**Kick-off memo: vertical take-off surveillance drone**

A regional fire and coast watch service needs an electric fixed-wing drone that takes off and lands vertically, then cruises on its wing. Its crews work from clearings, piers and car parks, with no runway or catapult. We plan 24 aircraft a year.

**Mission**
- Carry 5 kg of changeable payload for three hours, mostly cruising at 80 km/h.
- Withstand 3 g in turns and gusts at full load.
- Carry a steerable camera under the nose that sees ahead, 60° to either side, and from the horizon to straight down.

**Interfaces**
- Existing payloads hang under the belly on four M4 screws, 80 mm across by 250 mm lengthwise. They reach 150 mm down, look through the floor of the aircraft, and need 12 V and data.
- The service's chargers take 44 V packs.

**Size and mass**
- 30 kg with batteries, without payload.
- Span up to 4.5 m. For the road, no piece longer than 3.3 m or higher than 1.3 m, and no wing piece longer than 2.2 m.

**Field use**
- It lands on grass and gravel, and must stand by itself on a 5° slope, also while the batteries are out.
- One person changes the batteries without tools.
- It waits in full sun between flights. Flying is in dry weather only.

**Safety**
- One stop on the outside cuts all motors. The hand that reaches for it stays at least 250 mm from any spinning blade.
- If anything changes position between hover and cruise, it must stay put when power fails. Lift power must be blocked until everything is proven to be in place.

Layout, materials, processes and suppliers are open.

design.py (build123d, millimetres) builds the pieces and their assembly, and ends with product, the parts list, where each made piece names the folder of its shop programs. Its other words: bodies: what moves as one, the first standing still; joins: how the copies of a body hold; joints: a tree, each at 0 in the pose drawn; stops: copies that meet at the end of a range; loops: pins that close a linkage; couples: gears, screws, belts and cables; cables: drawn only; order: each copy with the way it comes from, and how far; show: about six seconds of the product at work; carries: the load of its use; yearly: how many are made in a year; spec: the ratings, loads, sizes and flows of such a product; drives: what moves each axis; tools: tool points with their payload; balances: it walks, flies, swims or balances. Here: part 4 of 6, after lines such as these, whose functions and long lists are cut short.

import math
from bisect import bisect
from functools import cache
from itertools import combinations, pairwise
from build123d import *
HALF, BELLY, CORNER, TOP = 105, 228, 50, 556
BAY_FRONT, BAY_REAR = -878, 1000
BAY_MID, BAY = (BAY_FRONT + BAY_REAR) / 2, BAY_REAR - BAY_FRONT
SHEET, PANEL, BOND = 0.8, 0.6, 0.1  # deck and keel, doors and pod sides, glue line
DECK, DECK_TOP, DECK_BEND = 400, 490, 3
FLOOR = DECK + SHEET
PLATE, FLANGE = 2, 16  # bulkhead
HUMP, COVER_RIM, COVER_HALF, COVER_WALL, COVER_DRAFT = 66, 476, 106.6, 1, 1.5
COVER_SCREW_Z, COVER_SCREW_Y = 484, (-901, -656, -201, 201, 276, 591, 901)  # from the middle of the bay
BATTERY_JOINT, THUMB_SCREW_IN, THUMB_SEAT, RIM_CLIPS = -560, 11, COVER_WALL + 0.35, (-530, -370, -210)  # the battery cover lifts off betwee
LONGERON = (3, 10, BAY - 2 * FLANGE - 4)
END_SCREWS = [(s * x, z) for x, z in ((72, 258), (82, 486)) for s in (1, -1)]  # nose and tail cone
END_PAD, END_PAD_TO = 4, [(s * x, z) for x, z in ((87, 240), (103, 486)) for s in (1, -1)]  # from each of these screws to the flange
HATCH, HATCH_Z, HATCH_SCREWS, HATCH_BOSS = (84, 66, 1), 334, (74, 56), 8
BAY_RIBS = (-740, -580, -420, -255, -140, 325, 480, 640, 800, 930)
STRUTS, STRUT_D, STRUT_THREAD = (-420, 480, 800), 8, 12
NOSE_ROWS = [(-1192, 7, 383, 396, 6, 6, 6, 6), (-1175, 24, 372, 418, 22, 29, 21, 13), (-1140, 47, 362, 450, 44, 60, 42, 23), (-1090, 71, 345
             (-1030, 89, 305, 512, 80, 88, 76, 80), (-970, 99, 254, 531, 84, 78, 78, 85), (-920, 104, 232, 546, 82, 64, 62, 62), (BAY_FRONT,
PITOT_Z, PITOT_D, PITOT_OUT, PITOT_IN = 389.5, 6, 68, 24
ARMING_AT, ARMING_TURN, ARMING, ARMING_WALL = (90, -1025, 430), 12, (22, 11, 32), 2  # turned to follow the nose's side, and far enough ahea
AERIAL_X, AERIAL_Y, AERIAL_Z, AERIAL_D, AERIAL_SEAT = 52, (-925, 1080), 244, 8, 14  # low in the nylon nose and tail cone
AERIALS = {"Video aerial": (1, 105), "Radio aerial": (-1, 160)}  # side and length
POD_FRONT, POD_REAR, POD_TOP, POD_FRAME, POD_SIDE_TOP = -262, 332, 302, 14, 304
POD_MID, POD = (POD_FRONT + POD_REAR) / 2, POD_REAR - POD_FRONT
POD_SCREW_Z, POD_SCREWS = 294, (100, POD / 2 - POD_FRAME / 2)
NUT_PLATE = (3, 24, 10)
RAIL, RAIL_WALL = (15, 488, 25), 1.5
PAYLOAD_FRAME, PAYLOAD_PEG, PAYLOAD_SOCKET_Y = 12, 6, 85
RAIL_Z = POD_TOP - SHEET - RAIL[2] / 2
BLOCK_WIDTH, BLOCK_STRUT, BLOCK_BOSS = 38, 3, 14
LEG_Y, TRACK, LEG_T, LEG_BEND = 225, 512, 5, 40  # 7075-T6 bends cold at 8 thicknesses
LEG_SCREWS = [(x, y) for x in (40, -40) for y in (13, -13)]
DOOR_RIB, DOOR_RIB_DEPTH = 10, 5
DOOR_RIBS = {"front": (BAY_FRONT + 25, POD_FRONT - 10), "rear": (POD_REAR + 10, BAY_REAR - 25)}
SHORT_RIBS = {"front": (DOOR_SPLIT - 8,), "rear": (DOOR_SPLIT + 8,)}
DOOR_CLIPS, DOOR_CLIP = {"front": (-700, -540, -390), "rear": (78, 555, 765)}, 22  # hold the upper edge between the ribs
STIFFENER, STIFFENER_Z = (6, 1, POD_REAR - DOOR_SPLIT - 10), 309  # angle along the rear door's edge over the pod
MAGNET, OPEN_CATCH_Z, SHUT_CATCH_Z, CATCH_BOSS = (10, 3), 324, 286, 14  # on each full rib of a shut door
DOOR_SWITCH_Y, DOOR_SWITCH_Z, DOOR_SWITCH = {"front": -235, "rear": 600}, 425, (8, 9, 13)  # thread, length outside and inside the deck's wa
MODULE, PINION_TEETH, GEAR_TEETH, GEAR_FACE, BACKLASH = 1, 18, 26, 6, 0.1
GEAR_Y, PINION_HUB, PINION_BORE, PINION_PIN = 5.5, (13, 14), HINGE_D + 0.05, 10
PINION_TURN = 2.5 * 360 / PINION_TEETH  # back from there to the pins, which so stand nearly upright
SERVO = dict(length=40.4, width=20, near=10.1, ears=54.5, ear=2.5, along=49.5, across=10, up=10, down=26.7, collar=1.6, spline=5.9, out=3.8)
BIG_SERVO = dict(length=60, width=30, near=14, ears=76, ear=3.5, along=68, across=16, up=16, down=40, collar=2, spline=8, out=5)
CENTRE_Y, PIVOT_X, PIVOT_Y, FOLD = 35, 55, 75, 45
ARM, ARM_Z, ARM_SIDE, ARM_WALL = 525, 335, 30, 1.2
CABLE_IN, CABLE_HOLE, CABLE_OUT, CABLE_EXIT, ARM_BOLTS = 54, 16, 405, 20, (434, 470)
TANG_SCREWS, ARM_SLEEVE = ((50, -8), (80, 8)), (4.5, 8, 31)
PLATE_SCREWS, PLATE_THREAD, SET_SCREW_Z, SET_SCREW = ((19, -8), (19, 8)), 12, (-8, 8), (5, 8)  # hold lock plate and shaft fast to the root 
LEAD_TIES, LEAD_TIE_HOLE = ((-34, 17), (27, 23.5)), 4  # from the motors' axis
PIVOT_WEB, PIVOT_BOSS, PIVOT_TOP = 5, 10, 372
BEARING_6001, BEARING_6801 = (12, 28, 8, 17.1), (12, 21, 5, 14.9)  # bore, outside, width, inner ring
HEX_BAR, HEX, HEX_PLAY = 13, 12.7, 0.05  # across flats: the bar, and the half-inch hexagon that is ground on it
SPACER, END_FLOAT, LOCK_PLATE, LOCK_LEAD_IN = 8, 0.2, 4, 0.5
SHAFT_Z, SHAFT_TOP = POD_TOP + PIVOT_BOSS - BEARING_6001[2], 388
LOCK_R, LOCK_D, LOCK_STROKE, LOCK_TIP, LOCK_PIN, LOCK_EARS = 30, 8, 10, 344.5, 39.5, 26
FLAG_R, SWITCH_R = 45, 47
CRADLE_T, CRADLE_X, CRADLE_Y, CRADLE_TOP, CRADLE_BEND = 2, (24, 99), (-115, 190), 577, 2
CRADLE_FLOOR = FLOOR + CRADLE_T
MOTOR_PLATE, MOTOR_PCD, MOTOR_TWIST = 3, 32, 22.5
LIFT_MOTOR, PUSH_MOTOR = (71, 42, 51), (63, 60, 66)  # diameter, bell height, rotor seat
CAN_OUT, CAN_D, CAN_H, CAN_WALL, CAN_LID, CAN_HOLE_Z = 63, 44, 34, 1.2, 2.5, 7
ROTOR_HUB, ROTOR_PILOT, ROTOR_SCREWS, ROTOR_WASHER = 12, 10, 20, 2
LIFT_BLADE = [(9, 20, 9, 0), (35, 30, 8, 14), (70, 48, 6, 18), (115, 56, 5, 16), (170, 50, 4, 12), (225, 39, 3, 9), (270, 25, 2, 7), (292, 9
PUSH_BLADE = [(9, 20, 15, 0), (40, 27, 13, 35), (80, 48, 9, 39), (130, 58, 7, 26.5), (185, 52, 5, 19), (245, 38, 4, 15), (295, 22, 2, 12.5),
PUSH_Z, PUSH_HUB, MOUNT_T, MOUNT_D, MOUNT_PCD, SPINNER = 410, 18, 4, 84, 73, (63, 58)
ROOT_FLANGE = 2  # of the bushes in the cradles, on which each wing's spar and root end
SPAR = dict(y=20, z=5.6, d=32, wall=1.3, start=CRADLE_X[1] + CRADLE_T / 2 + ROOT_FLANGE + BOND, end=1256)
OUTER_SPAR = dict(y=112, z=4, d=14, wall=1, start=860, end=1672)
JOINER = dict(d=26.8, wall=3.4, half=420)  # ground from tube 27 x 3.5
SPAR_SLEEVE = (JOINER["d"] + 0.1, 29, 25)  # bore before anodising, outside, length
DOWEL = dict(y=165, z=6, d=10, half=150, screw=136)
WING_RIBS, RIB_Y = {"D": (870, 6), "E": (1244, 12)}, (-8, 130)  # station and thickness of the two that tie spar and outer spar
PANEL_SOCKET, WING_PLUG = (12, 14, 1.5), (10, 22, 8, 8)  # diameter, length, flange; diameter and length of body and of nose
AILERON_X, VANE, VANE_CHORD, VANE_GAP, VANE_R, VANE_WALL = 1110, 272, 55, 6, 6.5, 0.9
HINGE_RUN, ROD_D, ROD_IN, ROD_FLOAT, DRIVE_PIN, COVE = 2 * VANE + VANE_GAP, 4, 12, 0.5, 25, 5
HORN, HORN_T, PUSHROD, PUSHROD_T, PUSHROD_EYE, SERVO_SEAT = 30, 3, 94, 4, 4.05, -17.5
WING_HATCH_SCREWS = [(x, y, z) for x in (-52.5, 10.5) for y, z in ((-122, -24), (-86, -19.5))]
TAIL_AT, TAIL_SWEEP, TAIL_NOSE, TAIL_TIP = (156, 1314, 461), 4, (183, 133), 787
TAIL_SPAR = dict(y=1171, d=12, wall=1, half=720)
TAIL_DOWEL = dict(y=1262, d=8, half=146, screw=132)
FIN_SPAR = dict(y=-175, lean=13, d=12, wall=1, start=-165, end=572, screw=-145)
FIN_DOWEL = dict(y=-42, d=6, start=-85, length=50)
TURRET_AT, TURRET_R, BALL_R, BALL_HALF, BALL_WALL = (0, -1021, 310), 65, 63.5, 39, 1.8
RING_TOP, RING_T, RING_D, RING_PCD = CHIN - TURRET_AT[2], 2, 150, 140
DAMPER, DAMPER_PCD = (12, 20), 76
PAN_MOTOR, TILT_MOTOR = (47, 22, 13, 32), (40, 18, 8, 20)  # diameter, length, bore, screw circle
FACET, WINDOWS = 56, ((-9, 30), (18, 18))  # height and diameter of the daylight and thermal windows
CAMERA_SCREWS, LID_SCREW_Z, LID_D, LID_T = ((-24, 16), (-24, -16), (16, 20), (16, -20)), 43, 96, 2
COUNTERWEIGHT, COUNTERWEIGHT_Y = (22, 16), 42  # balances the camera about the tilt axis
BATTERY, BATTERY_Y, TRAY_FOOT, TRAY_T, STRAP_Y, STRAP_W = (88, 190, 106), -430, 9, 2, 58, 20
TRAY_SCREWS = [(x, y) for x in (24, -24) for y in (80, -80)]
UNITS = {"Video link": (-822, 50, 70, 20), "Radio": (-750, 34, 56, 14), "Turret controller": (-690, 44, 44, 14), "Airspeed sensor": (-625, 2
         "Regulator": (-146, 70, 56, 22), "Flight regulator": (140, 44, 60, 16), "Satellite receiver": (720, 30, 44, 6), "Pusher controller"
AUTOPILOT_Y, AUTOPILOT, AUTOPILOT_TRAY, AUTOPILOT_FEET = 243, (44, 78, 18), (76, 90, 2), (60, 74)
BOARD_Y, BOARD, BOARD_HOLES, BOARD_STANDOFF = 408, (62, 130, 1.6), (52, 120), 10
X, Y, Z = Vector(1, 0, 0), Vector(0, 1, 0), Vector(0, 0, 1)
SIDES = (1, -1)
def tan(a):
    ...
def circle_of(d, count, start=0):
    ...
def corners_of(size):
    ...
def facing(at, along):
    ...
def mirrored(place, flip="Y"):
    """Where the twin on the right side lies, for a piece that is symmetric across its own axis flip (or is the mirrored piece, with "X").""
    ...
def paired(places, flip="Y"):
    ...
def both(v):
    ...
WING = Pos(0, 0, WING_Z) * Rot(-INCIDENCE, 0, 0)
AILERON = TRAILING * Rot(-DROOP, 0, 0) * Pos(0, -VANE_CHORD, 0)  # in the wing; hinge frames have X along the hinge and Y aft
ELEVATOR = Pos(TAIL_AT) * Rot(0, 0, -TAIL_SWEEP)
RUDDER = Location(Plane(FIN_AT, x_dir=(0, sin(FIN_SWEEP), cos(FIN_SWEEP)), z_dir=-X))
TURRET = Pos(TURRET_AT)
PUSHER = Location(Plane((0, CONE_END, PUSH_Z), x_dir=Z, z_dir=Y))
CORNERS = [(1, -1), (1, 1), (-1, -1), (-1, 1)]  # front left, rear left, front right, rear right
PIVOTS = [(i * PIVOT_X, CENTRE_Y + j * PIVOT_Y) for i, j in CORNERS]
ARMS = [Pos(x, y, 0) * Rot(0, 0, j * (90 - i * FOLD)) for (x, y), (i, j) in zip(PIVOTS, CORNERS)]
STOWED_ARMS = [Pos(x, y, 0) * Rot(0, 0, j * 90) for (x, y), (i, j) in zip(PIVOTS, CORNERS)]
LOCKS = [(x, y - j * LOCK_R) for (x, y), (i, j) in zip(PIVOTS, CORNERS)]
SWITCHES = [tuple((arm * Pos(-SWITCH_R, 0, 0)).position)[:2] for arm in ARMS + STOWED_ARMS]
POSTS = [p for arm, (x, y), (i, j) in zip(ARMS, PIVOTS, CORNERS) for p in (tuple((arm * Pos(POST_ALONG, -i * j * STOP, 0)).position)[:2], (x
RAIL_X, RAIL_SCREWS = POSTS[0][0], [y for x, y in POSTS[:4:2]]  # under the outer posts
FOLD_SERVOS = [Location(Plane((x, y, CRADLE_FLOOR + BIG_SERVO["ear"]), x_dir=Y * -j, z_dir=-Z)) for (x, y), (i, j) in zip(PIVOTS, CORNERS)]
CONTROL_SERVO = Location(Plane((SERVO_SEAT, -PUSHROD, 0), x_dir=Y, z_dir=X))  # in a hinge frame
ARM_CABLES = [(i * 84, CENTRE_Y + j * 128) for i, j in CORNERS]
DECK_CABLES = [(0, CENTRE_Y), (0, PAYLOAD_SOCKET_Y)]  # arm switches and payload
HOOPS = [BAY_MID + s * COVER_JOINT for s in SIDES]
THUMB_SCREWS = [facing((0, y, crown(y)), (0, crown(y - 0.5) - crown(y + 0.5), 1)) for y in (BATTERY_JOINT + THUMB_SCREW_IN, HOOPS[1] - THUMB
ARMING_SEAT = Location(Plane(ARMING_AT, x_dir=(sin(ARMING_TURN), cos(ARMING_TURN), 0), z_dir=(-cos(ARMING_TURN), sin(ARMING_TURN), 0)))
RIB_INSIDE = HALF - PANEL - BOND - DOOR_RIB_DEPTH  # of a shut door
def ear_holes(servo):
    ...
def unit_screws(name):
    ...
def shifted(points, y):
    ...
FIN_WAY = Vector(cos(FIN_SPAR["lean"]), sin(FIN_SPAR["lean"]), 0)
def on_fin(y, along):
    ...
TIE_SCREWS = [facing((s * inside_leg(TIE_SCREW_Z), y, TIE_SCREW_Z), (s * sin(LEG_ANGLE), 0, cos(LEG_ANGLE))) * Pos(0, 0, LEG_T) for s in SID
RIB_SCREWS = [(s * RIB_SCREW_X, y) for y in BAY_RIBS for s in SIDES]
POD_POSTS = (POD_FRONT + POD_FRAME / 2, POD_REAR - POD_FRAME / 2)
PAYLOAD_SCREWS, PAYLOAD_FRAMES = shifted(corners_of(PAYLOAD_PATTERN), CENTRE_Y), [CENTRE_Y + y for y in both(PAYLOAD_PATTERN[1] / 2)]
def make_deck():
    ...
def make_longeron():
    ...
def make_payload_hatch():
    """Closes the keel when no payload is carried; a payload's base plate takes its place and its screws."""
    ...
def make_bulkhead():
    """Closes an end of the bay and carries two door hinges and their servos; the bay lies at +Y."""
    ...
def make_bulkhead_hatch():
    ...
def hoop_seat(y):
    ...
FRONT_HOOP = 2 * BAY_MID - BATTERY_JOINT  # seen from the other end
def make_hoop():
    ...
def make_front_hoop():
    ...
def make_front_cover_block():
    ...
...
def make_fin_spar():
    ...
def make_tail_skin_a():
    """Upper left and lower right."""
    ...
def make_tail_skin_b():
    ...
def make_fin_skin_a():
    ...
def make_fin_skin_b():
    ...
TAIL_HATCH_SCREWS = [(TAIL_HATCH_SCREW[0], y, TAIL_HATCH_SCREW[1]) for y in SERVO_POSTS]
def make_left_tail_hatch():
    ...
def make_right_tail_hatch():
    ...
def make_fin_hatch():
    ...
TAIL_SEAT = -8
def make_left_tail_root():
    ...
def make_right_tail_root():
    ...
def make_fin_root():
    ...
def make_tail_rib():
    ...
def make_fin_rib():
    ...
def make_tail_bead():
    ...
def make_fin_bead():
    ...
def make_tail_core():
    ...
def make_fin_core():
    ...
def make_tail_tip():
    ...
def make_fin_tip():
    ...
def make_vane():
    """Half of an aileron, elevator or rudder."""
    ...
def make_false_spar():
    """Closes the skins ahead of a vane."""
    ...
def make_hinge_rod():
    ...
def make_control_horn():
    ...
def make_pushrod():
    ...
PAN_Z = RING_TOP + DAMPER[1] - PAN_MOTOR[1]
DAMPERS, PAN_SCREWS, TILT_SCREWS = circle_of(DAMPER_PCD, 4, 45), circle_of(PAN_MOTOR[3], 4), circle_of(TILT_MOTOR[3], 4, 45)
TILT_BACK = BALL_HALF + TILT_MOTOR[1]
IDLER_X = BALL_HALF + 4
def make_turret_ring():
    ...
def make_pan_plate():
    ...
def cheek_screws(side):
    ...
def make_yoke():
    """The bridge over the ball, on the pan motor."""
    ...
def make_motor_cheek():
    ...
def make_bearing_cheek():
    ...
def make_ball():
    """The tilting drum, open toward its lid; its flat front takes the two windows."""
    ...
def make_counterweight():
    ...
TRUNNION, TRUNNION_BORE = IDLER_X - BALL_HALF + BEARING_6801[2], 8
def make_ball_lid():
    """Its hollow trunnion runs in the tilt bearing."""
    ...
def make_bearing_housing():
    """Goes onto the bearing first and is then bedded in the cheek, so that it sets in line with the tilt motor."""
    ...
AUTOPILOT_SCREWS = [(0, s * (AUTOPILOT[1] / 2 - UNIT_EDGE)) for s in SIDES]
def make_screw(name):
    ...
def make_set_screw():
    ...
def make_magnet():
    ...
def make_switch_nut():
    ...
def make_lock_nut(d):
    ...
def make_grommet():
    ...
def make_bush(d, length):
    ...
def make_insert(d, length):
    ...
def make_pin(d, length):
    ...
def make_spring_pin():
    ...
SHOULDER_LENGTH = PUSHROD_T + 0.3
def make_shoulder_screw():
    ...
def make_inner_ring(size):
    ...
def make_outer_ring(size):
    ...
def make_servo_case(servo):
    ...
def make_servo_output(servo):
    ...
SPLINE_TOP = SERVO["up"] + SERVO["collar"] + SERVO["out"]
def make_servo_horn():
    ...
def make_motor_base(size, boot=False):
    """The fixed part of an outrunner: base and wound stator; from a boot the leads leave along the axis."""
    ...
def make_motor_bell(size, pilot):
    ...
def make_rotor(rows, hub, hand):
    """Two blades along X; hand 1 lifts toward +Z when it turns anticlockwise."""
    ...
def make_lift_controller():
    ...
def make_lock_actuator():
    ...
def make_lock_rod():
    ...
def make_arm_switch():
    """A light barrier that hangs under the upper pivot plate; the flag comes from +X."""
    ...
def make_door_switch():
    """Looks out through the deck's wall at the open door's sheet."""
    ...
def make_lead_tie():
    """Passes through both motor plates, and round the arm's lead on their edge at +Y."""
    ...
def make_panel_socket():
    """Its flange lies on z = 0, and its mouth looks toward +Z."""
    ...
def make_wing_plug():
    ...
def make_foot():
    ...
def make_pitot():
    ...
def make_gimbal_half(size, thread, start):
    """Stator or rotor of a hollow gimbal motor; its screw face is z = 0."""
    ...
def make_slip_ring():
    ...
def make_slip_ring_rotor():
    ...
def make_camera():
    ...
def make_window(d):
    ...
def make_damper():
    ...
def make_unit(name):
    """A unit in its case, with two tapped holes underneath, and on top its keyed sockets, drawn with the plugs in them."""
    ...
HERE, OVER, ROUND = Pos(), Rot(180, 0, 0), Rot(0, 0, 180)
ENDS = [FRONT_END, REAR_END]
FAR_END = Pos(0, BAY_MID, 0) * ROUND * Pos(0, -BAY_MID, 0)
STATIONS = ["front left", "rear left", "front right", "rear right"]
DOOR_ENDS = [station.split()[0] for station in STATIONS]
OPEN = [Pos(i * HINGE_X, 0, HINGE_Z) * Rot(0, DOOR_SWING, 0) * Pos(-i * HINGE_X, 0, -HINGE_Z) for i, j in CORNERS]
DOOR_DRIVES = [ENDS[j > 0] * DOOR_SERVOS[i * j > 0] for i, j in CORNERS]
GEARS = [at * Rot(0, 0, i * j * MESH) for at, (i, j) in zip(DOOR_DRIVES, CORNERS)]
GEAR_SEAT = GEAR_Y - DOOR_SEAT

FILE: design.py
PINIONS = [at * Pos(MODULE * (PINION_TEETH + GEAR_TEETH) / 2, 0, GEAR_SEAT) * Rot(0, 0, -i * j * PINION_TURN) for at, (i, j) in zip(GEARS, CORNERS)]
HINGE_TUBES = [at * Location(Plane((0, 0, -GEAR_Y), x_dir=Z, z_dir=X)) for at in PINIONS]
PLATE_SEAM = ARM_Z - ARM_SIDE / 2 - MOTOR_PLATE
UNIT_HALVES = [arm * Pos(ARM, 0, PLATE_SEAM) * side for arm in ARMS for side in (HERE, OVER)]  # upper and lower, arm by arm
LIFT_MOTORS = [at * Pos(0, 0, MOTOR_PLATE) for at in UNIT_HALVES]
CANS = [at * Pos(CAN_OUT, 0, 0) for at in LIFT_MOTORS]
ROTOR_SEATS = [at * Pos(0, 0, LIFT_MOTOR[2]) for at in LIFT_MOTORS]
LIFT_ROTORS = [at * Pos(0, 0, ROTOR_HUB) * OVER if n % 2 else at for n, at in enumerate(ROTOR_SEATS)]
HANDS = [i * j * level for i, j in CORNERS for level in SIDES]  # 1 turns anticlockwise, seen from above
PIVOT_BEARINGS = [Pos(x, y, z) for x, y in PIVOTS for z in (SHAFT_Z, PIVOT_TOP - PIVOT_BOSS)]
LOCK_SEATS = [Pos(x, y, CRADLE_FLOOR) for x, y in LOCKS]
PUSH_SEAT = PUSHER * Pos(0, 0, MOUNT_T + PUSH_MOTOR[2])
SURFACES = ["left aileron", "left elevator", "right aileron", "right elevator", "rudder"]
HINGES = [WING * AILERON, ELEVATOR]
SERVO_ARM = CONTROL_SERVO * Rot(0, 0, -90)
DECK_UNITS = {name: Pos(0, y, FLOOR) for name, (y, *_) in UNITS.items()}
TRAY_AT, AUTOPILOT_AT = Pos(0, BATTERY_Y, FLOOR), Pos(0, AUTOPILOT_Y, FLOOR + DAMPER[1])
PAN_TOP = RING_TOP + DAMPER[1]
COVER_FACE = COVER_HALF - (COVER_SCREW_Z - COVER_RIM - 3.5) * tan(COVER_DRAFT)
COVER_SEATS = [facing((s * COVER_FACE, BAY_MID + y, COVER_SCREW_Z), X * s) for s in SIDES for y in COVER_SCREW_Y]
WASHER = (3.2, 7, 0.5)  # ISO 7089 M3
POD_FRAMES = [Pos(0, POD_POSTS[0], 0), Pos(0, POD_POSTS[1], 0) * ROUND]
SLEEVE_Z = ARM_Z - ARM_SIDE / 2 + ARM_WALL
FIN_SQUARE = Z.cross(FIN_WAY)
DOOR_SWITCHES = [facing((i * HALF, DOOR_SWITCH_Y[end], DOOR_SWITCH_Z), X * i) for end, (i, j) in zip(DOOR_ENDS, CORNERS)]
SERVO_PLATES = [at * Pos(0, 0, BIG_SERVO["ear"] + CRADLE_T) for at in FOLD_SERVOS]


def each(frames, *places):
    return [frame * place for frame in frames for place in places]


def on_top(points, z):
    return [Pos(x, y, z) for x, y in points]


def underneath(points, z):
    return [Pos(x, y, z) * OVER for x, y in points]


def hinged(*places, flip="Z"):
    """The places in each of the five hinge frames, in the order of SURFACES."""
    return [*paired(each(HINGES, *places), flip), *each([RUDDER], *places)]


def door_ribs(stations):
    return [at * Pos(0, y, 0) * Rot(0, 0, 90 - 90 * i) for at, end, (i, j) in zip(OPEN, DOOR_ENDS, CORNERS) for y in stations[end]]


def beside_doors(stations):
    return [Pos(0, y, 0) * Rot(0, 0, 90 - 90 * i) for end, (i, j) in zip(DOOR_ENDS, CORNERS) for y in stations[end]]


def shut_magnets(frames, y):
    return each(frames, *(facing((s * (RIB_INSIDE - MAGNET[1] - BOND), y, SHUT_CATCH_Z), X * s) for s in SIDES))


def on_cradles(at, out, along):
    """On the outer face of both cradles' walls, and looking out (along 1) or in."""
    return [facing(at + X * s * (CRADLE_X[1] + CRADLE_T / 2 + out), X * s * along) for s in SIDES]


def span_pair(size):
    return each([WING * Pos(0, size["y"], size["z"])], HERE, ROUND)


AT = {
    "Longeron": [Pos(s * (HALF - SHEET - LONGERON[0] / 2), BAY_MID, COVER_SCREW_Z) for s in SIDES],
    "Bulkhead": ENDS,
    "Bulkhead hatch": each(ENDS, Location(Plane((0, PLATE, HATCH_Z), x_dir=X, z_dir=Y))),
    "Hatch screw": each(ENDS, *(facing((x, PLATE + HATCH[2], HATCH_Z + z), Y) for x, z in corners_of(HATCH_SCREWS))),
    "End screw": each(ENDS, *(facing((x, PLATE + END_PAD, z), Y) for x, z in END_SCREWS)),
    "End insert": each(ENDS, *(facing((x, 0, z), Y) for x, z in END_SCREWS)),
    "Hoop": each([HERE, FAR_END], hoop_seat(HOOPS[0])),
    "Front hoop": [FAR_END * hoop_seat(FRONT_HOOP)],
    "Cover insert": each(THUMB_SCREWS, Pos(0, 0, -THUMB_SEAT)),
    "Thumb screw": THUMB_SCREWS,
    "Rim clip": each([Pos(0, y, 0) for y in RIM_CLIPS], HERE, ROUND),
    "Cover washer": COVER_SEATS,
    "Cover screw": each(COVER_SEATS, Pos(0, 0, WASHER[2])),
    "Bay rib": [Pos(0, y, 0) for y in BAY_RIBS],
    "Rib screw": on_top(RIB_SCREWS, FLOOR),
    "Strut": [Pos(0, y, BELLY + SHEET) for y in STRUTS],
    "Upper strut screw": [Pos(0, y, FLOOR) for y in STRUTS],
    "Lower strut screw": underneath([(0, y) for y in STRUTS], BELLY),
    "Pod frame": POD_FRAMES,
    "Pod insert": each(POD_FRAMES, *(facing((s * (HALF - PANEL), 0, POD_SCREW_Z), X * s) for s in SIDES)),
    "Nut plate": [Pos(i * (HALF - PANEL - SHEET - NUT_PLATE[0] / 2), POD_MID + j * POD_SCREWS[0], POD_SCREW_Z) for i, j in CORNERS],
    "Pod rail": [Pos(s * RAIL_X, 0, RAIL_Z) for s in SIDES],
    "Payload frame": [Pos(0, y, 0) for y in PAYLOAD_FRAMES],

    "Payload insert": underneath(PAYLOAD_SCREWS, BELLY + SHEET),
    "Payload hatch": [Pos(0, CENTRE_Y, BELLY - PANEL)],
    "Payload screw": underneath(PAYLOAD_SCREWS, BELLY - PANEL),
    "Payload socket": underneath([(0, PAYLOAD_SOCKET_Y)], POD_TOP - SHEET),
    "Pod frame screw": [Pos(0, y, FLOOR) for y in POD_POSTS],
    "Pod side": each([Pos(0, POD_MID, 0)], HERE, ROUND),
    "Pod screw": [facing((i * HALF, POD_MID + j * y, POD_SCREW_Z), X * i) for i, j in CORNERS for y in POD_SCREWS],
    "Leg block": [Rot(0, 0, a) * Pos(0, -LEG_Y, 0) for a in (0, 180)],
    "Leg bow": [Pos(0, y, 0) for y in both(LEG_Y)],
    "Leg tie": [Pos(0, y, 0) for y in both(LEG_Y)],
    "Leg nut": [at for y in both(LEG_Y) for at in on_top(shifted(LEG_SCREWS, y), BELLY + SHEET + BLOCK_BOSS)],
    "Leg screw": [at for y in both(LEG_Y) for at in underneath(shifted(LEG_SCREWS, y), BELLY - LEG_T)],
    "Tie screw": each([Pos(0, y, 0) for y in both(LEG_Y)], *TIE_SCREWS),
    "Foot": [Pos(x, y, 0) for y in both(LEG_Y) for x in both(TRACK / 2)],
    "Pitot": [facing((0, NOSE_ROWS[0][0], PITOT_Z), -Y)],
    **{name: [Pos(side * AERIAL_X, y, AERIAL_Z) for y in AERIAL_Y] for name, (side, _) in AERIALS.items()},

    **{f"{station.capitalize()} door": [at] for station, at in zip(STATIONS, OPEN)},
    "Door rib": door_ribs(DOOR_RIBS),
    "Short door rib": door_ribs(SHORT_RIBS),
    "Door clip": door_ribs(DOOR_CLIPS),
    "Door stiffener": [at * Pos(i * (HALF - PANEL - BOND), (SHORT_RIBS["rear"][0] + DOOR_RIBS["rear"][0]) / 2, STIFFENER_Z) * Rot(0, 0, 90 + 90 * i) for at, i in zip(OPEN[1::2], SIDES)],
    "Door magnet": each(door_ribs(DOOR_RIBS), *(facing((RIB_INSIDE + DOOR_RIB_DEPTH - depth, 0, z), X) for z, depth in CATCHES)),
    "Door stop": beside_doors(DOOR_RIBS),
    "Stop magnet": each(beside_doors(DOOR_RIBS), facing((OPEN_FACE - MAGNET[1] - BOND, 0, DOOR_STOP_Z), X)),
    "Bulkhead magnet": shut_magnets(ENDS, DOOR_RIBS["front"][0] - BAY_FRONT),
    "Pod magnet": shut_magnets(POD_FRAMES, DOOR_RIBS["front"][1] - POD_POSTS[0]),
    "Door switch": DOOR_SWITCHES,
    "Switch nut": each(DOOR_SWITCHES, Pos(0, 0, -SHEET) * OVER),
    "Front hinge tube": HINGE_TUBES[::2],
    "Rear hinge tube": HINGE_TUBES[1::2],
    "Door pinion": PINIONS,
    "Hinge pin": [at * Pos(x, 0, 0) for at, end in zip(HINGE_TUBES, DOOR_ENDS) for x in hinge_pins(end)],
    "Door gear": each(GEARS, Pos(0, 0, GEAR_SEAT)),
    "Gear washer": each(GEARS, Pos(0, 0, SPLINE_TOP)),
    "Gear screw": each(GEARS, Pos(0, 0, SPLINE_TOP + WASHER[2])),
    "Door servo": DOOR_DRIVES,
    "Door servo output": GEARS,
    "Door servo screw": each(DOOR_DRIVES, *underneath(ear_holes(SERVO), 0)),

    "Pivot plate": [Pos(0, CENTRE_Y, POD_TOP), Pos(0, CENTRE_Y, PIVOT_TOP) * Rot(0, 180, 0)],
    "Post": on_top(POSTS, POD_TOP + PIVOT_WEB),
    "Standoff": on_top(POSTS, PIVOT_TOP),
    "Lower post screw": [*underneath(POSTS[::2], POD_TOP - SHEET - RAIL_WALL), *underneath(POSTS[1::2], POD_TOP - SHEET)],
    "Upper post screw": on_top(POSTS, CRADLE_FLOOR),
    "Pivot bearing inner ring": PIVOT_BEARINGS,
    "Pivot bearing outer ring": PIVOT_BEARINGS,
    "Fold shaft": each(ARMS, Pos(0, 0, SHAFT_Z)),
    "Shaft spacer": each(ARMS, Pos(0, 0, SHAFT_Z + HEX_FROM - SPACER), Pos(0, 0, SHAFT_Z + HEX_TO + END_FLOAT / 2)),
    "Fold servo": FOLD_SERVOS,
    "Fold servo output": each(ARMS, Pos(0, 0, CRADLE_FLOOR + BIG_SERVO["ear"]) * OVER),
    "Fold servo screw": on_top(FOLD_SERVO_SCREWS, CRADLE_FLOOR + BIG_SERVO["ear"]),
    "Inner servo plate": SERVO_PLATES,
    "Outer servo plate": SERVO_PLATES,
    "Grommet": on_top(ARM_CABLES, DECK),
    "Deck bush": on_top(DECK_CABLES, FLOOR),
    "Lock plate": each(ARMS, Pos(0, 0, ARM_Z + ARM_SIDE / 2)),
    "Lock plate screw": each(ARMS, *on_top(PLATE_SCREWS, ARM_Z + ARM_SIDE / 2 + LOCK_PLATE)),
    "Set screw": each(ARMS, *(facing((0, HEX / 2 + SET_SCREW[1], ARM_Z + z), Y) for z in SET_SCREW_Z)),
    "Guide bush": on_top(LOCKS, PIVOT_TOP - GUIDE_BUSH[2]),
    "Lock pin": on_top(LOCKS, LOCK_TIP),
    "Lock actuator": LOCK_SEATS,
    "Lock rod": LOCK_SEATS,
    "Lock screw": on_top(LOCK_SCREWS, CRADLE_FLOOR + 3),
    "Arm switch": each(ARMS + STOWED_ARMS, Pos(-SWITCH_R, 0, PIVOT_TOP - PIVOT_WEB)),
    "Switch screw": on_top(SWITCHES, PIVOT_TOP),
    **{name: each(ARMS, Pos(0, 0, ARM_Z)) for name in ("Root fitting", "Arm tube")},
    "Arm sleeve": each(ARMS, *(Pos(x, 0, SLEEVE_Z) for x in ARM_BOLTS)),
    "Tang screw": each(ARMS, *(facing((x, s * ARM_SIDE / 2, ARM_Z + z), Y * s) for s in SIDES for x, z in TANG_SCREWS)),
    "Inlet bush": each(ARMS, Pos(CABLE_IN, 0, ARM_Z + ARM_SIDE / 2)),
    "Outlet bush": each(ARMS, facing((CABLE_OUT, ARM_SIDE / 2, ARM_Z), Y)),
    "Jumper bush": each(ARMS, Pos(ARM + CAN_LINK[0], 0, PLATE_SEAM + MOTOR_PLATE)),
    "Lead tie": each(ARMS, *(Pos(ARM + x, y, PLATE_SEAM) for x, y in LEAD_TIES)),
    "Arm bolt": each(ARMS, *(Pos(x, 0, SLEEVE_Z + ARM_SLEEVE[2]) for x in ARM_BOLTS)),
    "Arm nut": each(ARMS, *underneath([(x, 0) for x in ARM_BOLTS], PLATE_SEAM - MOTOR_PLATE)),
    "Motor plate": UNIT_HALVES,
    "Lift motor base": LIFT_MOTORS,
    "Lift motor bell": LIFT_MOTORS,
    "Lift motor screw": each(UNIT_HALVES, *underneath(circle_of(MOTOR_PCD, 4, MOTOR_TWIST), 0)),
    "Can": CANS,
    "Lift controller": CANS,
    "Can bolt": each(CANS[::2], Pos(0, 0, CAN_H)),
    "Can nut": each(CANS[1::2], Pos(0, 0, CAN_H)),
    "Anticlockwise rotor": [at for at, hand in zip(LIFT_ROTORS, HANDS) if hand > 0],
    "Clockwise rotor": [at for at, hand in zip(LIFT_ROTORS, HANDS) if hand < 0],
    "Rotor washer": [*each(ROTOR_SEATS, Pos(0, 0, ROTOR_HUB)), PUSH_SEAT * Pos(0, 0, PUSH_HUB)],
    "Rotor screw": each(ROTOR_SEATS, *on_top(circle_of(ROTOR_SCREWS, 2), ROTOR_HUB + ROTOR_WASHER)),

    "Pusher mount": [PUSHER],
    "Mount insert": each([PUSHER], *on_top(circle_of(MOUNT_PCD, 4, 45), 0)),
    "Mount screw": each([PUSHER], *on_top(circle_of(MOUNT_PCD, 4, 45), MOUNT_T)),
    "Pusher motor base": [PUSHER * Pos(0, 0, MOUNT_T)],
    "Pusher motor bell": [PUSHER * Pos(0, 0, MOUNT_T)],
    "Pusher motor screw": each([PUSHER], *underneath(circle_of(MOTOR_PCD, 4, MOTOR_TWIST), -2)),
    "Propeller": [PUSH_SEAT * Pos(0, 0, PUSH_HUB) * OVER],
    "Propeller screw": each([PUSH_SEAT], *on_top(circle_of(ROTOR_SCREWS, 2), PUSH_HUB + ROTOR_WASHER)),
    "Spinner": [PUSH_SEAT],
    "Spinner screw": [PUSH_SEAT * Pos(0, 0, PUSH_HUB + ROTOR_WASHER + 10)],

    **{f"{side} {part}": [WING] for side in ("Left", "Right") for part in ("upper skin", "lower skin", "nose bead", "spar block", "wing core", "wing root", "wing tip", "servo rib", "hinge rib", "servo hatch")},
    **{f"Wing rib {letter}": each([WING], Location(Plane.YZ.offset(x)), Location(Plane.YZ.offset(-x - t))) for letter, (x, t) in WING_RIBS.items()},
    "Wing spar": span_pair(SPAR),
    "Outer spar": span_pair(OUTER_SPAR),
    "Joiner": span_pair(SPAR)[:1],
    "Joiner stop": each(span_pair(SPAR), facing((JOINER["half"] + 0.2, 0, 0), X)),
    "Spar sleeve": each(span_pair(SPAR), *(facing((x, 0, 0), X) for x in (SPAR["start"], JOINER["half"] - SPAR_SLEEVE[2] - 2 * JOINER_LEAD_IN))),
    "Joiner bush": on_cradles(JOINER_AT, ROOT_FLANGE, -1),
    "Dowel bush": on_cradles(DOWEL_AT, ROOT_FLANGE, -1),
    "Wing socket": on_cradles(LEAD_AT, 0, 1),
    "Wing plug": on_cradles(LEAD_AT, PANEL_SOCKET[2], 1),
    "Wing dowel": span_pair(DOWEL)[:1],
    "Wing screw": each([WING], *underneath([(s * DOWEL["screw"], DOWEL["y"]) for s in SIDES], DOWEL_SEAT)),
    "Servo hatch screw": paired(each(HINGES[:1], *(Pos(at) * OVER for at in WING_HATCH_SCREWS))),
    **{f"{side} tail {part}": [at] for side, at in (("Left", ELEVATOR), ("Right", mirrored(ELEVATOR, "X"))) for part in ("root", "hatch")},
    "Tail hatch screw": [*paired(each([ELEVATOR], *map(Pos, TAIL_HATCH_SCREWS))), *each([RUDDER], *map(Pos, TAIL_HATCH_SCREWS))],
    **{name: paired([ELEVATOR], "Z") for name in ("Tail skin A", "Tail skin B", "Tail bead", "Tail core", "Tail rib", "Tail tip")},
    "Tail spar": [Pos(0, TAIL_SPAR["y"], TAIL_AT[2])],
    "Tail dowel": [Pos(0, TAIL_DOWEL["y"], TAIL_AT[2])],
    "Tail screw": underneath([(s * TAIL_DOWEL["screw"], TAIL_DOWEL["y"]) for s in SIDES], TAIL_AT[2] + TAIL_SEAT),
    **{name: [RUDDER] for name in ("Fin root", "Fin hatch", "Fin skin A", "Fin skin B", "Fin bead", "Fin core", "Fin rib", "Fin tip")},
    "Fin spar": [RUDDER * Pos(0, FIN_SPAR["y"], 0) * Rot(0, 0, FIN_SPAR["lean"])],
    "Fin dowel": [RUDDER * facing(on_fin(FIN_DOWEL["y"], FIN_DOWEL["start"]), FIN_WAY)],
    "Fin screw": [RUDDER * facing(on_fin(FIN_SPAR["y"], FIN_SPAR["screw"]) - FIN_SQUARE * 9, -FIN_SQUARE)],
    "Vane": hinged(HERE, Pos(VANE + VANE_GAP, 0, 0)),
    "False spar": hinged(Pos(VANE / 2, 0, 0), Pos(HINGE_RUN - VANE / 2, 0, 0)),
    "Hinge rod": hinged(HERE),
    "Control horn": hinged(Location(Plane.YZ.offset(-HORN_T / 2))),
    "Horn pin": hinged(facing((-HORN_T, DRIVE_PIN, 0), X), flip="Y"),
    "Vane pin": hinged(facing((HINGE_RUN / 2 - 8, DRIVE_PIN, 0), X), flip="Y"),
    "Pushrod": hinged(Location(Plane((SHOULDER_LENGTH / 2, -PUSHROD, -HORN), x_dir=Y, z_dir=X))),
    "Link screw": hinged(*(facing((0, y, -HORN), X) for y in (0, -PUSHROD)), flip="Y"),
    "Control servo": hinged(CONTROL_SERVO, flip="Y"),
    "Control servo output": hinged(SERVO_ARM, flip="Y"),
    "Control servo screw": hinged(*each([CONTROL_SERVO], *on_top(ear_holes(SERVO), SERVO["ear"])), flip="Y"),
    "Servo horn": hinged(SERVO_ARM, flip="Y"),
    "Servo horn screw": hinged(SERVO_ARM * Pos(0, 0, -SERVO_SEAT), flip="Y"),

    **{name: [TURRET] for name in ("Yoke", "Motor cheek", "Bearing cheek", "Ball", "Camera")},
    "Counterweight": [TURRET * facing((0, COUNTERWEIGHT_Y, 0), Y)],
    "Trunnion bush": [TURRET * facing((-BALL_HALF - TRUNNION, 0, 0), -X)],
    "Ball lid": [TURRET * Location(Plane((-BALL_HALF, 0, 0), x_dir=Z, z_dir=-X))],
    "Turret ring": [TURRET * Pos(0, 0, RING_TOP - RING_T)],
    "Ring insert": each([TURRET], *underneath(RING_SCREWS, RING_TOP)),
    "Ring screw": each([TURRET], *underneath(RING_SCREWS, RING_TOP - RING_T)),
    "Damper": [*each([TURRET], *on_top(DAMPERS, RING_TOP)), *on_top(shifted(corners_of(AUTOPILOT_FEET), AUTOPILOT_Y), FLOOR)],
    "Lower damper screw": [*each([TURRET], *underneath(DAMPERS, RING_TOP - RING_T)), *underneath(shifted(corners_of(AUTOPILOT_FEET), AUTOPILOT_Y), DECK)],
    "Upper damper screw": [*each([TURRET], *on_top(DAMPERS, PAN_TOP + RING_T)), *each([AUTOPILOT_AT], *on_top(corners_of(AUTOPILOT_FEET), AUTOPILOT_TRAY[2]))],
    "Pan plate": [TURRET * Pos(0, 0, PAN_TOP)],
    "Pan stator": [TURRET * Pos(0, 0, PAN_TOP) * OVER],
    "Pan rotor": [TURRET * Pos(0, 0, PAN_Z)],
    "Pan stator screw": each([TURRET], *on_top(PAN_SCREWS, PAN_TOP + RING_T)),
    "Pan rotor screw": each([TURRET], *underneath(circle_of(PAN_MOTOR[3], 4, 45), PAN_Z - 3)),
    "Slip ring": [TURRET * Pos(0, 0, PAN_TOP + RING_T)],
    "Slip ring rotor": [TURRET * Pos(0, 0, BALL_R + 4)],
    "Cheek screw": [TURRET * facing((x + 3 * s, y, z), X * s) for s in SIDES for x, y, z in cheek_screws(s)],
    "Tilt stator": [TURRET * Location(Plane((TILT_BACK, 0, 0), x_dir=Y, z_dir=-X))],
    "Tilt rotor": [TURRET * Location(Plane.YZ.offset(BALL_HALF))],
    "Tilt stator screw": [TURRET * facing((TILT_BACK + 3, y, z), X) for y, z in TILT_SCREWS],
    "Tilt rotor screw": [TURRET * facing((BALL_HALF - 2, y, z), -X) for y, z in TILT_SCREWS],
    **{name: [TURRET * facing((-IDLER_X, 0, 0), -X)] for name in ("Tilt bearing inner ring", "Tilt bearing outer ring", "Bearing housing")},
    "Lid screw": [TURRET * facing((-BALL_HALF, 0, s * LID_SCREW_Z), -X) for s in SIDES],
    "Camera screw": [TURRET * facing((BALL_HALF, y, z), X) for y, z in CAMERA_SCREWS],
    "Daylight window": [TURRET * facing((0, -FACET, WINDOWS[0][0]), Y)],
    "Thermal window": [TURRET * facing((0, -FACET, WINDOWS[1][0]), Y)],

    **{name: [at] for name, at in DECK_UNITS.items()},
    "Unit screw": underneath([p for name in UNITS for p in unit_screws(name)], DECK),
    "Battery tray": [TRAY_AT],
    "Tray screw": underneath(shifted(TRAY_SCREWS, BATTERY_Y), DECK),
    "Battery": each([TRAY_AT], *(Pos(s * (BATTERY[0] / 2 + 0.1), 0, TRAY_FOOT + TRAY_T) for s in SIDES)),
    "Strap": each([TRAY_AT], *(Pos(0, y, 0) for y in both(STRAP_Y))),
    "Autopilot tray": [AUTOPILOT_AT],
    "Autopilot": [AUTOPILOT_AT * Pos(0, 0, AUTOPILOT_TRAY[2])],
    "Autopilot screw": each([AUTOPILOT_AT], *underneath(AUTOPILOT_SCREWS, 0)),
    "Interlock board": [Pos(0, BOARD_Y, FLOOR + BOARD_STANDOFF)],
    "Board standoff": on_top(shifted(corners_of(BOARD_HOLES), BOARD_Y), FLOOR),
    "Lower board screw": underneath(shifted(corners_of(BOARD_HOLES), BOARD_Y), DECK),
    "Upper board screw": on_top(shifted(corners_of(BOARD_HOLES), BOARD_Y), FLOOR + BOARD_STANDOFF + BOARD[2]),
    "Arming socket": [ARMING_SEAT],
    "Arming plug": [ARMING_SEAT],
    "Socket screw": each([ARMING_SEAT], *underneath(circle_of(ARMING[2], 2), -ARMING_WALL)),
    **{name: [HERE] for name in ("Deck", "Keel", "Front cover", "Battery cover", "Centre cover", "End cover", "Front cover block", "Rear cover block", "Pod roof", "Left cradle", "Right cradle", "Nose", "Front cone", "Rear cone")},
}

# Machine screws that have no lock nut are set with thread locker, all but the thumb screws and the payload's.
SCREWS = {
    "DIN653 M4x8": ["Thumb screw"],
    "ISO7380-2 M3x10": ["Fold servo screw", "Lock screw"],
    "ISO7380 M3x5": ["Lower board screw", "Upper board screw", "Pod screw", "Tang screw"],
    "ISO7380 M3x6": ["Cover screw", "Gear screw", "Servo horn screw", "Ring screw", "Lower damper screw", "Upper damper screw", "Pan stator screw", "Unit screw", "Autopilot screw", "Socket screw"],
    "ISO7380 M3x8": ["Lower strut screw", "Pan rotor screw"],
    "ISO7380 M3x10": ["Switch screw", "Tail screw"],
    "ISO7380 M3x16": ["Upper strut screw"],
    "ISO7380 M3x20": ["Camera screw"],
    "ISO7380 M4x8": ["Lift motor screw", "Payload screw"],
    "ISO7380 M4x12": ["End screw", "Lower post screw", "Wing screw", "Tie screw", "Lock plate screw"],
    "ISO7380 M4x25": ["Leg screw"],
    "ISO4762 M2.5x6": ["Tilt rotor screw"],
    "ISO4762 M2.5x8": ["Tilt stator screw"],
    "ISO4762 M3x20": ["Rotor screw"],
    "ISO4762 M3x25": ["Propeller screw"],
    "ISO4762 M4x10": ["Mount screw"],
    "ISO4762 M4x12": ["Pusher motor screw"],
    "ISO4762 M4x20": ["Spinner screw"],
    "ISO4762 M4x45": ["Upper post screw", "Arm bolt"],
    "ISO4762 M4x80": ["Can bolt"],
    "TAPPING 2.2x9.5": ["Servo hatch screw"],
    "TAPPING 2.9x6.5": ["Rib screw"],
    "TAPPING 2.9x9.5": ["Cheek screw", "Lid screw", "Hatch screw", "Tray screw"],
    "TAPPING 2.9x13": ["Tail hatch screw"],
    "TAPPING 2.9x19": ["Pod frame screw"],
    "TAPPING 2.9x25": ["Fin screw"],
    "TAPPING 3.5x9.5": ["Door servo screw", "Control servo screw"],
}
SCREW = {name: size for size, names in SCREWS.items() for name in names}


def placed(name, part):
    return [at * part for at in AT[name]]


if __name__ == "__main__":
    assembly = Compound(children=[
        *placed("Deck", make_deck()),  # Deck
        *placed("Longeron", make_longeron()),  # Longeron
        *placed("Bulkhead", make_bulkhead()),  # Bulkhead
        *placed("Bulkhead hatch", make_bulkhead_hatch()),  # Bulkhead hatch
        *placed("Hatch screw", make_screw(SCREW["Hatch screw"])),  # Hatch screw
        *placed("End screw", make_screw(SCREW["End screw"])),  # End screw
        *placed("End insert", make_insert(4, 6)),  # End insert
        *placed("Hoop", make_hoop()),  # Hoop
        *placed("Front hoop", make_front_hoop()),  # Front hoop
        *placed("Front cover block", make_front_cover_block()),  # Front cover block
        *placed("Rear cover block", make_rear_cover_block()),  # Rear cover block
        *placed("Cover insert", make_insert(4, 6)),  # Cover insert
        *placed("Rim clip", make_rim_clip()),  # Rim clip
        *placed("Front cover", make_front_cover()),  # Front cover
        *placed("Battery cover", make_battery_cover()),  # Battery cover
        *placed("Thumb screw", make_screw(SCREW["Thumb screw"])),  # Thumb screw
        *placed("End cover", make_end_cover()),  # End cover
        *placed("Cover washer", sleeve(*WASHER)),  # Cover washer
        *placed("Cover screw", make_screw(SCREW["Cover screw"])),  # Cover screw
        *placed("Bay rib", make_bay_rib()),  # Bay rib
        *placed("Rib screw", make_screw(SCREW["Rib screw"])),  # Rib screw
        *placed("Strut", make_strut()),  # Strut
        *placed("Upper strut screw", make_screw(SCREW["Upper strut screw"])),  # Upper strut screw
        *placed("Lower strut screw", make_screw(SCREW["Lower strut screw"])),  # Lower strut screw
        *placed("Pod frame", make_pod_frame()),  # Pod frame
        *placed("Pod frame screw", make_screw(SCREW["Pod frame screw"])),  # Pod frame screw
        *placed("Pod insert", make_insert(3, 4)),  # Pod insert
        *placed("Nut plate", make_nut_plate()),  # Nut plate
        *placed("Pod rail", make_pod_rail()),  # Pod rail
        *placed("Payload frame", make_payload_frame()),  # Payload frame
        *placed("Payload insert", make_insert(4, 6)),  # Payload insert
        *placed("Payload hatch", make_payload_hatch()),  # Payload hatch
        *placed("Payload screw", make_screw(SCREW["Payload screw"])),  # Payload screw
        *placed("Payload socket", make_panel_socket()),  # Payload socket
        *placed("Pod side", make_pod_side()),  # Pod side
        *placed("Pod screw", make_screw(SCREW["Pod screw"])),  # Pod screw
        *placed("Leg block", make_leg_block()),  # Leg block
        *placed("Leg bow", make_leg_bow()),  # Leg bow
        *placed("Leg tie", make_leg_tie()),  # Leg tie
        *placed("Leg nut", make_lock_nut(4)),  # Leg nut
        *placed("Leg screw", make_screw(SCREW["Leg screw"])),  # Leg screw
        *placed("Tie screw", make_screw(SCREW["Tie screw"])),  # Tie screw
        *placed("Foot", make_foot()),  # Foot
        *placed("Pitot", make_pitot()),  # Pitot
        *placed("Video aerial", make_pin(AERIAL_D, AERIALS["Video aerial"][1])),  # Video aerial
        *placed("Radio aerial", make_pin(AERIAL_D, AERIALS["Radio aerial"][1])),  # Radio aerial
        *placed("Front left door", make_front_left_door()),  # Front left door
        *placed("Rear left door", make_rear_left_door()),  # Rear left door
        *placed("Front right door", make_front_right_door()),  # Front right door
        *placed("Rear right door", make_rear_right_door()),  # Rear right door
        *placed("Door rib", make_door_rib()),  # Door rib
        *placed("Short door rib", make_short_door_rib()),  # Short door rib
        *placed("Door clip", make_door_clip()),  # Door clip
        *placed("Door stiffener", make_door_stiffener()),  # Door stiffener
        *placed("Door stop", make_door_stop()),  # Door stop
        *placed("Door magnet", make_magnet()),  # Door magnet
        *placed("Stop magnet", make_magnet()),  # Stop magnet
        *placed("Bulkhead magnet", make_magnet()),  # Bulkhead magnet
        *placed("Pod magnet", make_magnet()),  # Pod magnet
        *placed("Door switch", make_door_switch()),  # Door switch
        *placed("Switch nut", make_switch_nut()),  # Switch nut
        *placed("Front hinge tube", make_front_hinge_tube()),  # Front hinge tube
        *placed("Rear hinge tube", make_rear_hinge_tube()),  # Rear hinge tube
        *placed("Door pinion", make_door_pinion()),  # Door pinion
        *placed("Hinge pin", make_spring_pin()),  # Hinge pin
        *placed("Door gear", make_door_gear()),  # Door gear
        *placed("Gear washer", sleeve(*WASHER)),  # Gear washer
        *placed("Gear screw", make_screw(SCREW["Gear screw"])),  # Gear screw
        *placed("Door servo", make_servo_case(SERVO)),  # Door servo
        *placed("Door servo output", make_servo_output(SERVO)),  # Door servo output
        *placed("Door servo screw", make_screw(SCREW["Door servo screw"])),  # Door servo screw
        *placed("Pivot plate", make_pivot_plate()),  # Pivot plate
        *placed("Post", make_post()),  # Post
        *placed("Standoff", make_standoff()),  # Standoff
        *placed("Lower post screw", make_screw(SCREW["Lower post screw"])),  # Lower post screw
        *placed("Upper post screw", make_screw(SCREW["Upper post screw"])),  # Upper post screw
        *placed("Pivot bearing inner ring", make_inner_ring(BEARING_6001)),  # Pivot bearing inner ring
        *placed("Pivot bearing outer ring", make_outer_ring(BEARING_6001)),  # Pivot bearing outer ring
        *placed("Fold shaft", make_fold_shaft()),  # Fold shaft
        *placed("Shaft spacer", make_shaft_spacer()),  # Shaft spacer
        *placed("Fold servo", make_servo_case(BIG_SERVO)),  # Fold servo
        *placed("Fold servo output", make_servo_output(BIG_SERVO)),  # Fold servo output
        *placed("Fold servo screw", make_screw(SCREW["Fold servo screw"])),  # Fold servo screw
        *placed("Inner servo plate", make_inner_servo_plate()),  # Inner servo plate
        *placed("Outer servo plate", make_outer_servo_plate()),  # Outer servo plate
        *placed("Grommet", make_grommet()),  # Grommet
        *placed("Deck bush", make_bush(CABLE_HOLE, SHEET)),  # Deck bush
        *placed("Lock plate", make_lock_plate()),  # Lock plate
        *placed("Lock plate screw", make_screw(SCREW["Lock plate screw"])),  # Lock plate screw
        *placed("Set screw", make_set_screw()),  # Set screw
        *placed("Guide bush", make_guide_bush()),  # Guide bush
        *placed("Lock pin", make_lock_pin()),  # Lock pin
        *placed("Lock actuator", make_lock_actuator()),  # Lock actuator
        *placed("Lock rod", make_lock_rod()),  # Lock rod
        *placed("Lock screw", make_screw(SCREW["Lock screw"])),  # Lock screw
        *placed("Arm switch", make_arm_switch()),  # Arm switch
        *placed("Switch screw", make_screw(SCREW["Switch screw"])),  # Switch screw
        *placed("Root fitting", make_root_fitting()),  # Root fitting
        *placed("Arm tube", make_arm_tube()),  # Arm tube
        *placed("Arm sleeve", make_arm_sleeve()),  # Arm sleeve
        *placed("Inlet bush", make_bush(CABLE_HOLE, 3)),  # Inlet bush
        *placed("Outlet bush", make_bush(CABLE_EXIT, ARM_WALL)),  # Outlet bush

        *placed("Jumper bush", make_bush(CAN_LINK_HOLE, 2 * MOTOR_PLATE)),  # Jumper bush
        *placed("Lead tie", make_lead_tie()),  # Lead tie
        *placed("Tang screw", make_screw(SCREW["Tang screw"])),  # Tang screw
        *placed("Arm bolt", make_screw(SCREW["Arm bolt"])),  # Arm bolt
        *placed("Arm nut", make_lock_nut(4)),  # Arm nut
        *placed("Motor plate", make_motor_plate()),  # Motor plate
        *placed("Lift motor base", make_motor_base(LIFT_MOTOR)),  # Lift motor base
        *placed("Lift motor bell", make_motor_bell(LIFT_MOTOR, ROTOR_HUB - 1)),  # Lift motor bell
        *placed("Lift motor screw", make_screw(SCREW["Lift motor screw"])),  # Lift motor screw
        *placed("Can", make_can()),  # Can
        *placed("Lift controller", make_lift_controller()),  # Lift controller
        *placed("Can bolt", make_screw(SCREW["Can bolt"])),  # Can bolt
        *placed("Can nut", make_lock_nut(4)),  # Can nut
        *placed("Anticlockwise rotor", make_rotor(LIFT_BLADE, ROTOR_HUB, 1)),  # Anticlockwise rotor
        *placed("Clockwise rotor", make_rotor(LIFT_BLADE, ROTOR_HUB, -1)),  # Clockwise rotor
        *placed("Rotor washer", make_rotor_washer()),  # Rotor washer
        *placed("Rotor screw", make_screw(SCREW["Rotor screw"])),  # Rotor screw
        *placed("Pusher mount", make_pusher_mount()),  # Pusher mount
        *placed("Mount insert", make_insert(4, 6)),  # Mount insert
        *placed("Mount screw", make_screw(SCREW["Mount screw"])),  # Mount screw
        *placed("Pusher motor base", make_motor_base(PUSH_MOTOR, boot=True)),  # Pusher motor base
        *placed("Pusher motor bell", make_motor_bell(PUSH_MOTOR, PUSH_HUB - 1)),  # Pusher motor bell
        *placed("Pusher motor screw", make_screw(SCREW["Pusher motor screw"])),  # Pusher motor screw
        *placed("Propeller", make_rotor(PUSH_BLADE, PUSH_HUB, 1)),  # Propeller
        *placed("Propeller screw", make_screw(SCREW["Propeller screw"])),  # Propeller screw
        *placed("Spinner", make_spinner()),  # Spinner
        *placed("Spinner screw", make_screw(SCREW["Spinner screw"])),  # Spinner screw
        *placed("Left upper skin", make_left_upper_skin()),  # Left upper skin
        *placed("Left lower skin", make_left_lower_skin()),  # Left lower skin
        *placed("Left nose bead", make_left_nose_bead()),  # Left nose bead
        *placed("Left spar block", make_left_spar_block()),  # Left spar block
        *placed("Left wing core", make_left_wing_core()),  # Left wing core
        *placed("Left wing root", make_left_wing_root()),  # Left wing root
        *placed("Left wing tip", make_left_wing_tip()),  # Left wing tip
        *placed("Left servo rib", make_left_servo_rib()),  # Left servo rib
        *placed("Left hinge rib", make_left_hinge_rib()),  # Left hinge rib
        *placed("Left servo hatch", make_left_servo_hatch()),  # Left servo hatch
        *placed("Right upper skin", make_right_upper_skin()),  # Right upper skin
        *placed("Right lower skin", make_right_lower_skin()),  # Right lower skin
        *placed("Right nose bead", make_right_nose_bead()),  # Right nose bead
        *placed("Right spar block", make_right_spar_block()),  # Right spar block
        *placed("Right wing core", make_right_wing_core()),  # Right wing core
        *placed("Right wing root", make_right_wing_root()),  # Right wing root
        *placed("Right wing tip", make_right_wing_tip()),  # Right wing tip
        *placed("Right servo rib", make_right_servo_rib()),  # Right servo rib
        *placed("Right hinge rib", make_right_hinge_rib()),  # Right hinge rib
        *placed("Right servo hatch", make_right_servo_hatch()),  # Right servo hatch
        *placed("Wing rib D", make_wing_rib_d()),  # Wing rib D
        *placed("Wing rib E", make_wing_rib_e()),  # Wing rib E
        *placed("Wing spar", make_wing_spar()),  # Wing spar
        *placed("Outer spar", make_outer_spar()),  # Outer spar
        *placed("Joiner", make_joiner()),  # Joiner
        *placed("Joiner stop", make_joiner_stop()),  # Joiner stop
        *placed("Spar sleeve", make_spar_sleeve()),  # Spar sleeve
        *placed("Joiner bush", make_joiner_bush()),  # Joiner bush
        *placed("Dowel bush", make_dowel_bush()),  # Dowel bush
        *placed("Wing socket", make_panel_socket()),  # Wing socket
        *placed("Wing plug", make_wing_plug()),  # Wing plug
        *placed("Wing dowel", make_wing_dowel()),  # Wing dowel
        *placed("Wing screw", make_screw(SCREW["Wing screw"])),  # Wing screw
        *placed("Servo hatch screw", make_screw(SCREW["Servo hatch screw"])),  # Servo hatch screw
        *placed("Left tail root", make_left_tail_root()),  # Left tail root
        *placed("Right tail root", make_right_tail_root()),  # Right tail root
        *placed("Left tail hatch", make_left_tail_hatch()),  # Left tail hatch
        *placed("Right tail hatch", make_right_tail_hatch()),  # Right tail hatch
        *placed("Fin hatch", make_fin_hatch()),  # Fin hatch
        *placed("Tail hatch screw", make_screw(SCREW["Tail hatch screw"])),  # Tail hatch screw
        *placed("Tail skin A", make_tail_skin_a()),  # Tail skin A
        *placed("Tail skin B", make_tail_skin_b()),  # Tail skin B
        *placed("Tail bead", make_tail_bead()),  # Tail bead
        *placed("Tail core", make_tail_core()),  # Tail core
        *placed("Tail rib", make_tail_rib()),  # Tail rib
        *placed("Tail tip", make_tail_tip()),  # Tail tip
        *placed("Tail spar", make_tail_spar()),  # Tail spar
        *placed("Tail dowel", make_tail_dowel()),  # Tail dowel
        *placed("Tail screw", make_screw(SCREW["Tail screw"])),  # Tail screw
        *placed("Fin root", make_fin_root()),  # Fin root
        *placed("Fin skin A", make_fin_skin_a()),  # Fin skin A
        *placed("Fin skin B", make_fin_skin_b()),  # Fin skin B
        *placed("Fin bead", make_fin_bead()),  # Fin bead
        *placed("Fin core", make_fin_core()),  # Fin core
        *placed("Fin rib", make_fin_rib()),  # Fin rib
        *placed("Fin tip", make_fin_tip()),  # Fin tip
        *placed("Fin spar", make_fin_spar()),  # Fin spar
        *placed("Fin dowel", make_pin(FIN_DOWEL["d"], FIN_DOWEL["length"])),  # Fin dowel
        *placed("Fin screw", make_screw(SCREW["Fin screw"])),  # Fin screw
        *placed("Vane", make_vane()),  # Vane
        *placed("False spar", make_false_spar()),  # False spar
        *placed("Hinge rod", make_hinge_rod()),  # Hinge rod
        *placed("Control horn", make_control_horn()),  # Control horn
        *placed("Horn pin", make_pin(3, 8)),  # Horn pin
        *placed("Vane pin", make_pin(3, 16)),  # Vane pin
        *placed("Pushrod", make_pushrod()),  # Pushrod
        *placed("Link screw", make_shoulder_screw()),  # Link screw
        *placed("Control servo", make_servo_case(SERVO)),  # Control servo
        *placed("Control servo output", make_servo_output(SERVO)),  # Control servo output
        *placed("Control servo screw", make_screw(SCREW["Control servo screw"])),  # Control servo screw
        *placed("Servo horn", make_servo_horn()),  # Servo horn
        *placed("Servo horn screw", make_screw(SCREW["Servo horn screw"])),  # Servo horn screw
        *placed("Yoke", make_yoke()),  # Yoke
        *placed("Motor cheek", make_motor_cheek()),  # Motor cheek
        *placed("Bearing cheek", make_bearing_cheek()),  # Bearing cheek
        *placed("Ball", make_ball()),  # Ball
        *placed("Ball lid", make_ball_lid()),  # Ball lid
        *placed("Camera", make_camera()),  # Camera
        *placed("Counterweight", make_counterweight()),  # Counterweight
        *placed("Turret ring", make_turret_ring()),  # Turret ring
        *placed("Ring insert", make_insert(3, 4)),  # Ring insert
        *placed("Ring screw", make_screw(SCREW["Ring screw"])),  # Ring screw
        *placed("Damper", make_damper()),  # Damper
        *placed("Lower damper screw", make_screw(SCREW["Lower damper screw"])),  # Lower damper screw
        *placed("Upper damper screw", make_screw(SCREW["Upper damper screw"])),  # Upper damper screw
        *placed("Pan plate", make_pan_plate()),  # Pan plate
        *placed("Pan stator", make_gimbal_half(PAN_MOTOR, 3, 0)),  # Pan stator
        *placed("Pan rotor", make_gimbal_half(PAN_MOTOR, 3, 45)),  # Pan rotor
        *placed("Pan stator screw", make_screw(SCREW["Pan stator screw"])),  # Pan stator screw
        *placed("Pan rotor screw", make_screw(SCREW["Pan rotor screw"])),  # Pan rotor screw
        *placed("Slip ring", make_slip_ring()),  # Slip ring
        *placed("Slip ring rotor", make_slip_ring_rotor()),  # Slip ring rotor
        *placed("Cheek screw", make_screw(SCREW["Cheek screw"])),  # Cheek screw
        *placed("Tilt stator", make_gimbal_half(TILT_MOTOR, 2.5, 45)),  # Tilt stator
        *placed("Tilt rotor", make_gimbal_half(TILT_MOTOR, 2.5, 45)),  # Tilt rotor
        *placed("Tilt stator screw", make_screw(SCREW["Tilt stator screw"])),  # Tilt stator screw
        *placed("Tilt rotor screw", make_screw(SCREW["Tilt rotor screw"])),  # Tilt rotor screw
        *placed("Trunnion bush", make_bush(TRUNNION_BORE, TRUNNION + LID_T)),  # Trunnion bush
        *placed("Bearing housing", make_bearing_housing()),  # Bearing housing
        *placed("Tilt bearing inner ring", make_inner_ring(BEARING_6801)),  # Tilt bearing inner ring
        *placed("Tilt bearing outer ring", make_outer_ring(BEARING_6801)),  # Tilt bearing outer ring
        *placed("Lid screw", make_screw(SCREW["Lid screw"])),  # Lid screw
        *placed("Camera screw", make_screw(SCREW["Camera screw"])),  # Camera screw
        *placed("Daylight window", make_window(WINDOWS[0][1])),  # Daylight window
        *placed("Thermal window", make_window(WINDOWS[1][1])),  # Thermal window
        *placed("Video link", make_unit("Video link")),  # Video link
        *placed("Turret controller", make_unit("Turret controller")),  # Turret controller
        *placed("Airspeed sensor", make_unit("Airspeed sensor")),  # Airspeed sensor
        *placed("Power unit", make_unit("Power unit")),  # Power unit
        *placed("Regulator", make_unit("Regulator")),  # Regulator
        *placed("Flight regulator", make_unit("Flight regulator")),  # Flight regulator
        *placed("Radio", make_unit("Radio")),  # Radio
        *placed("Satellite receiver", make_unit("Satellite receiver")),  # Satellite receiver
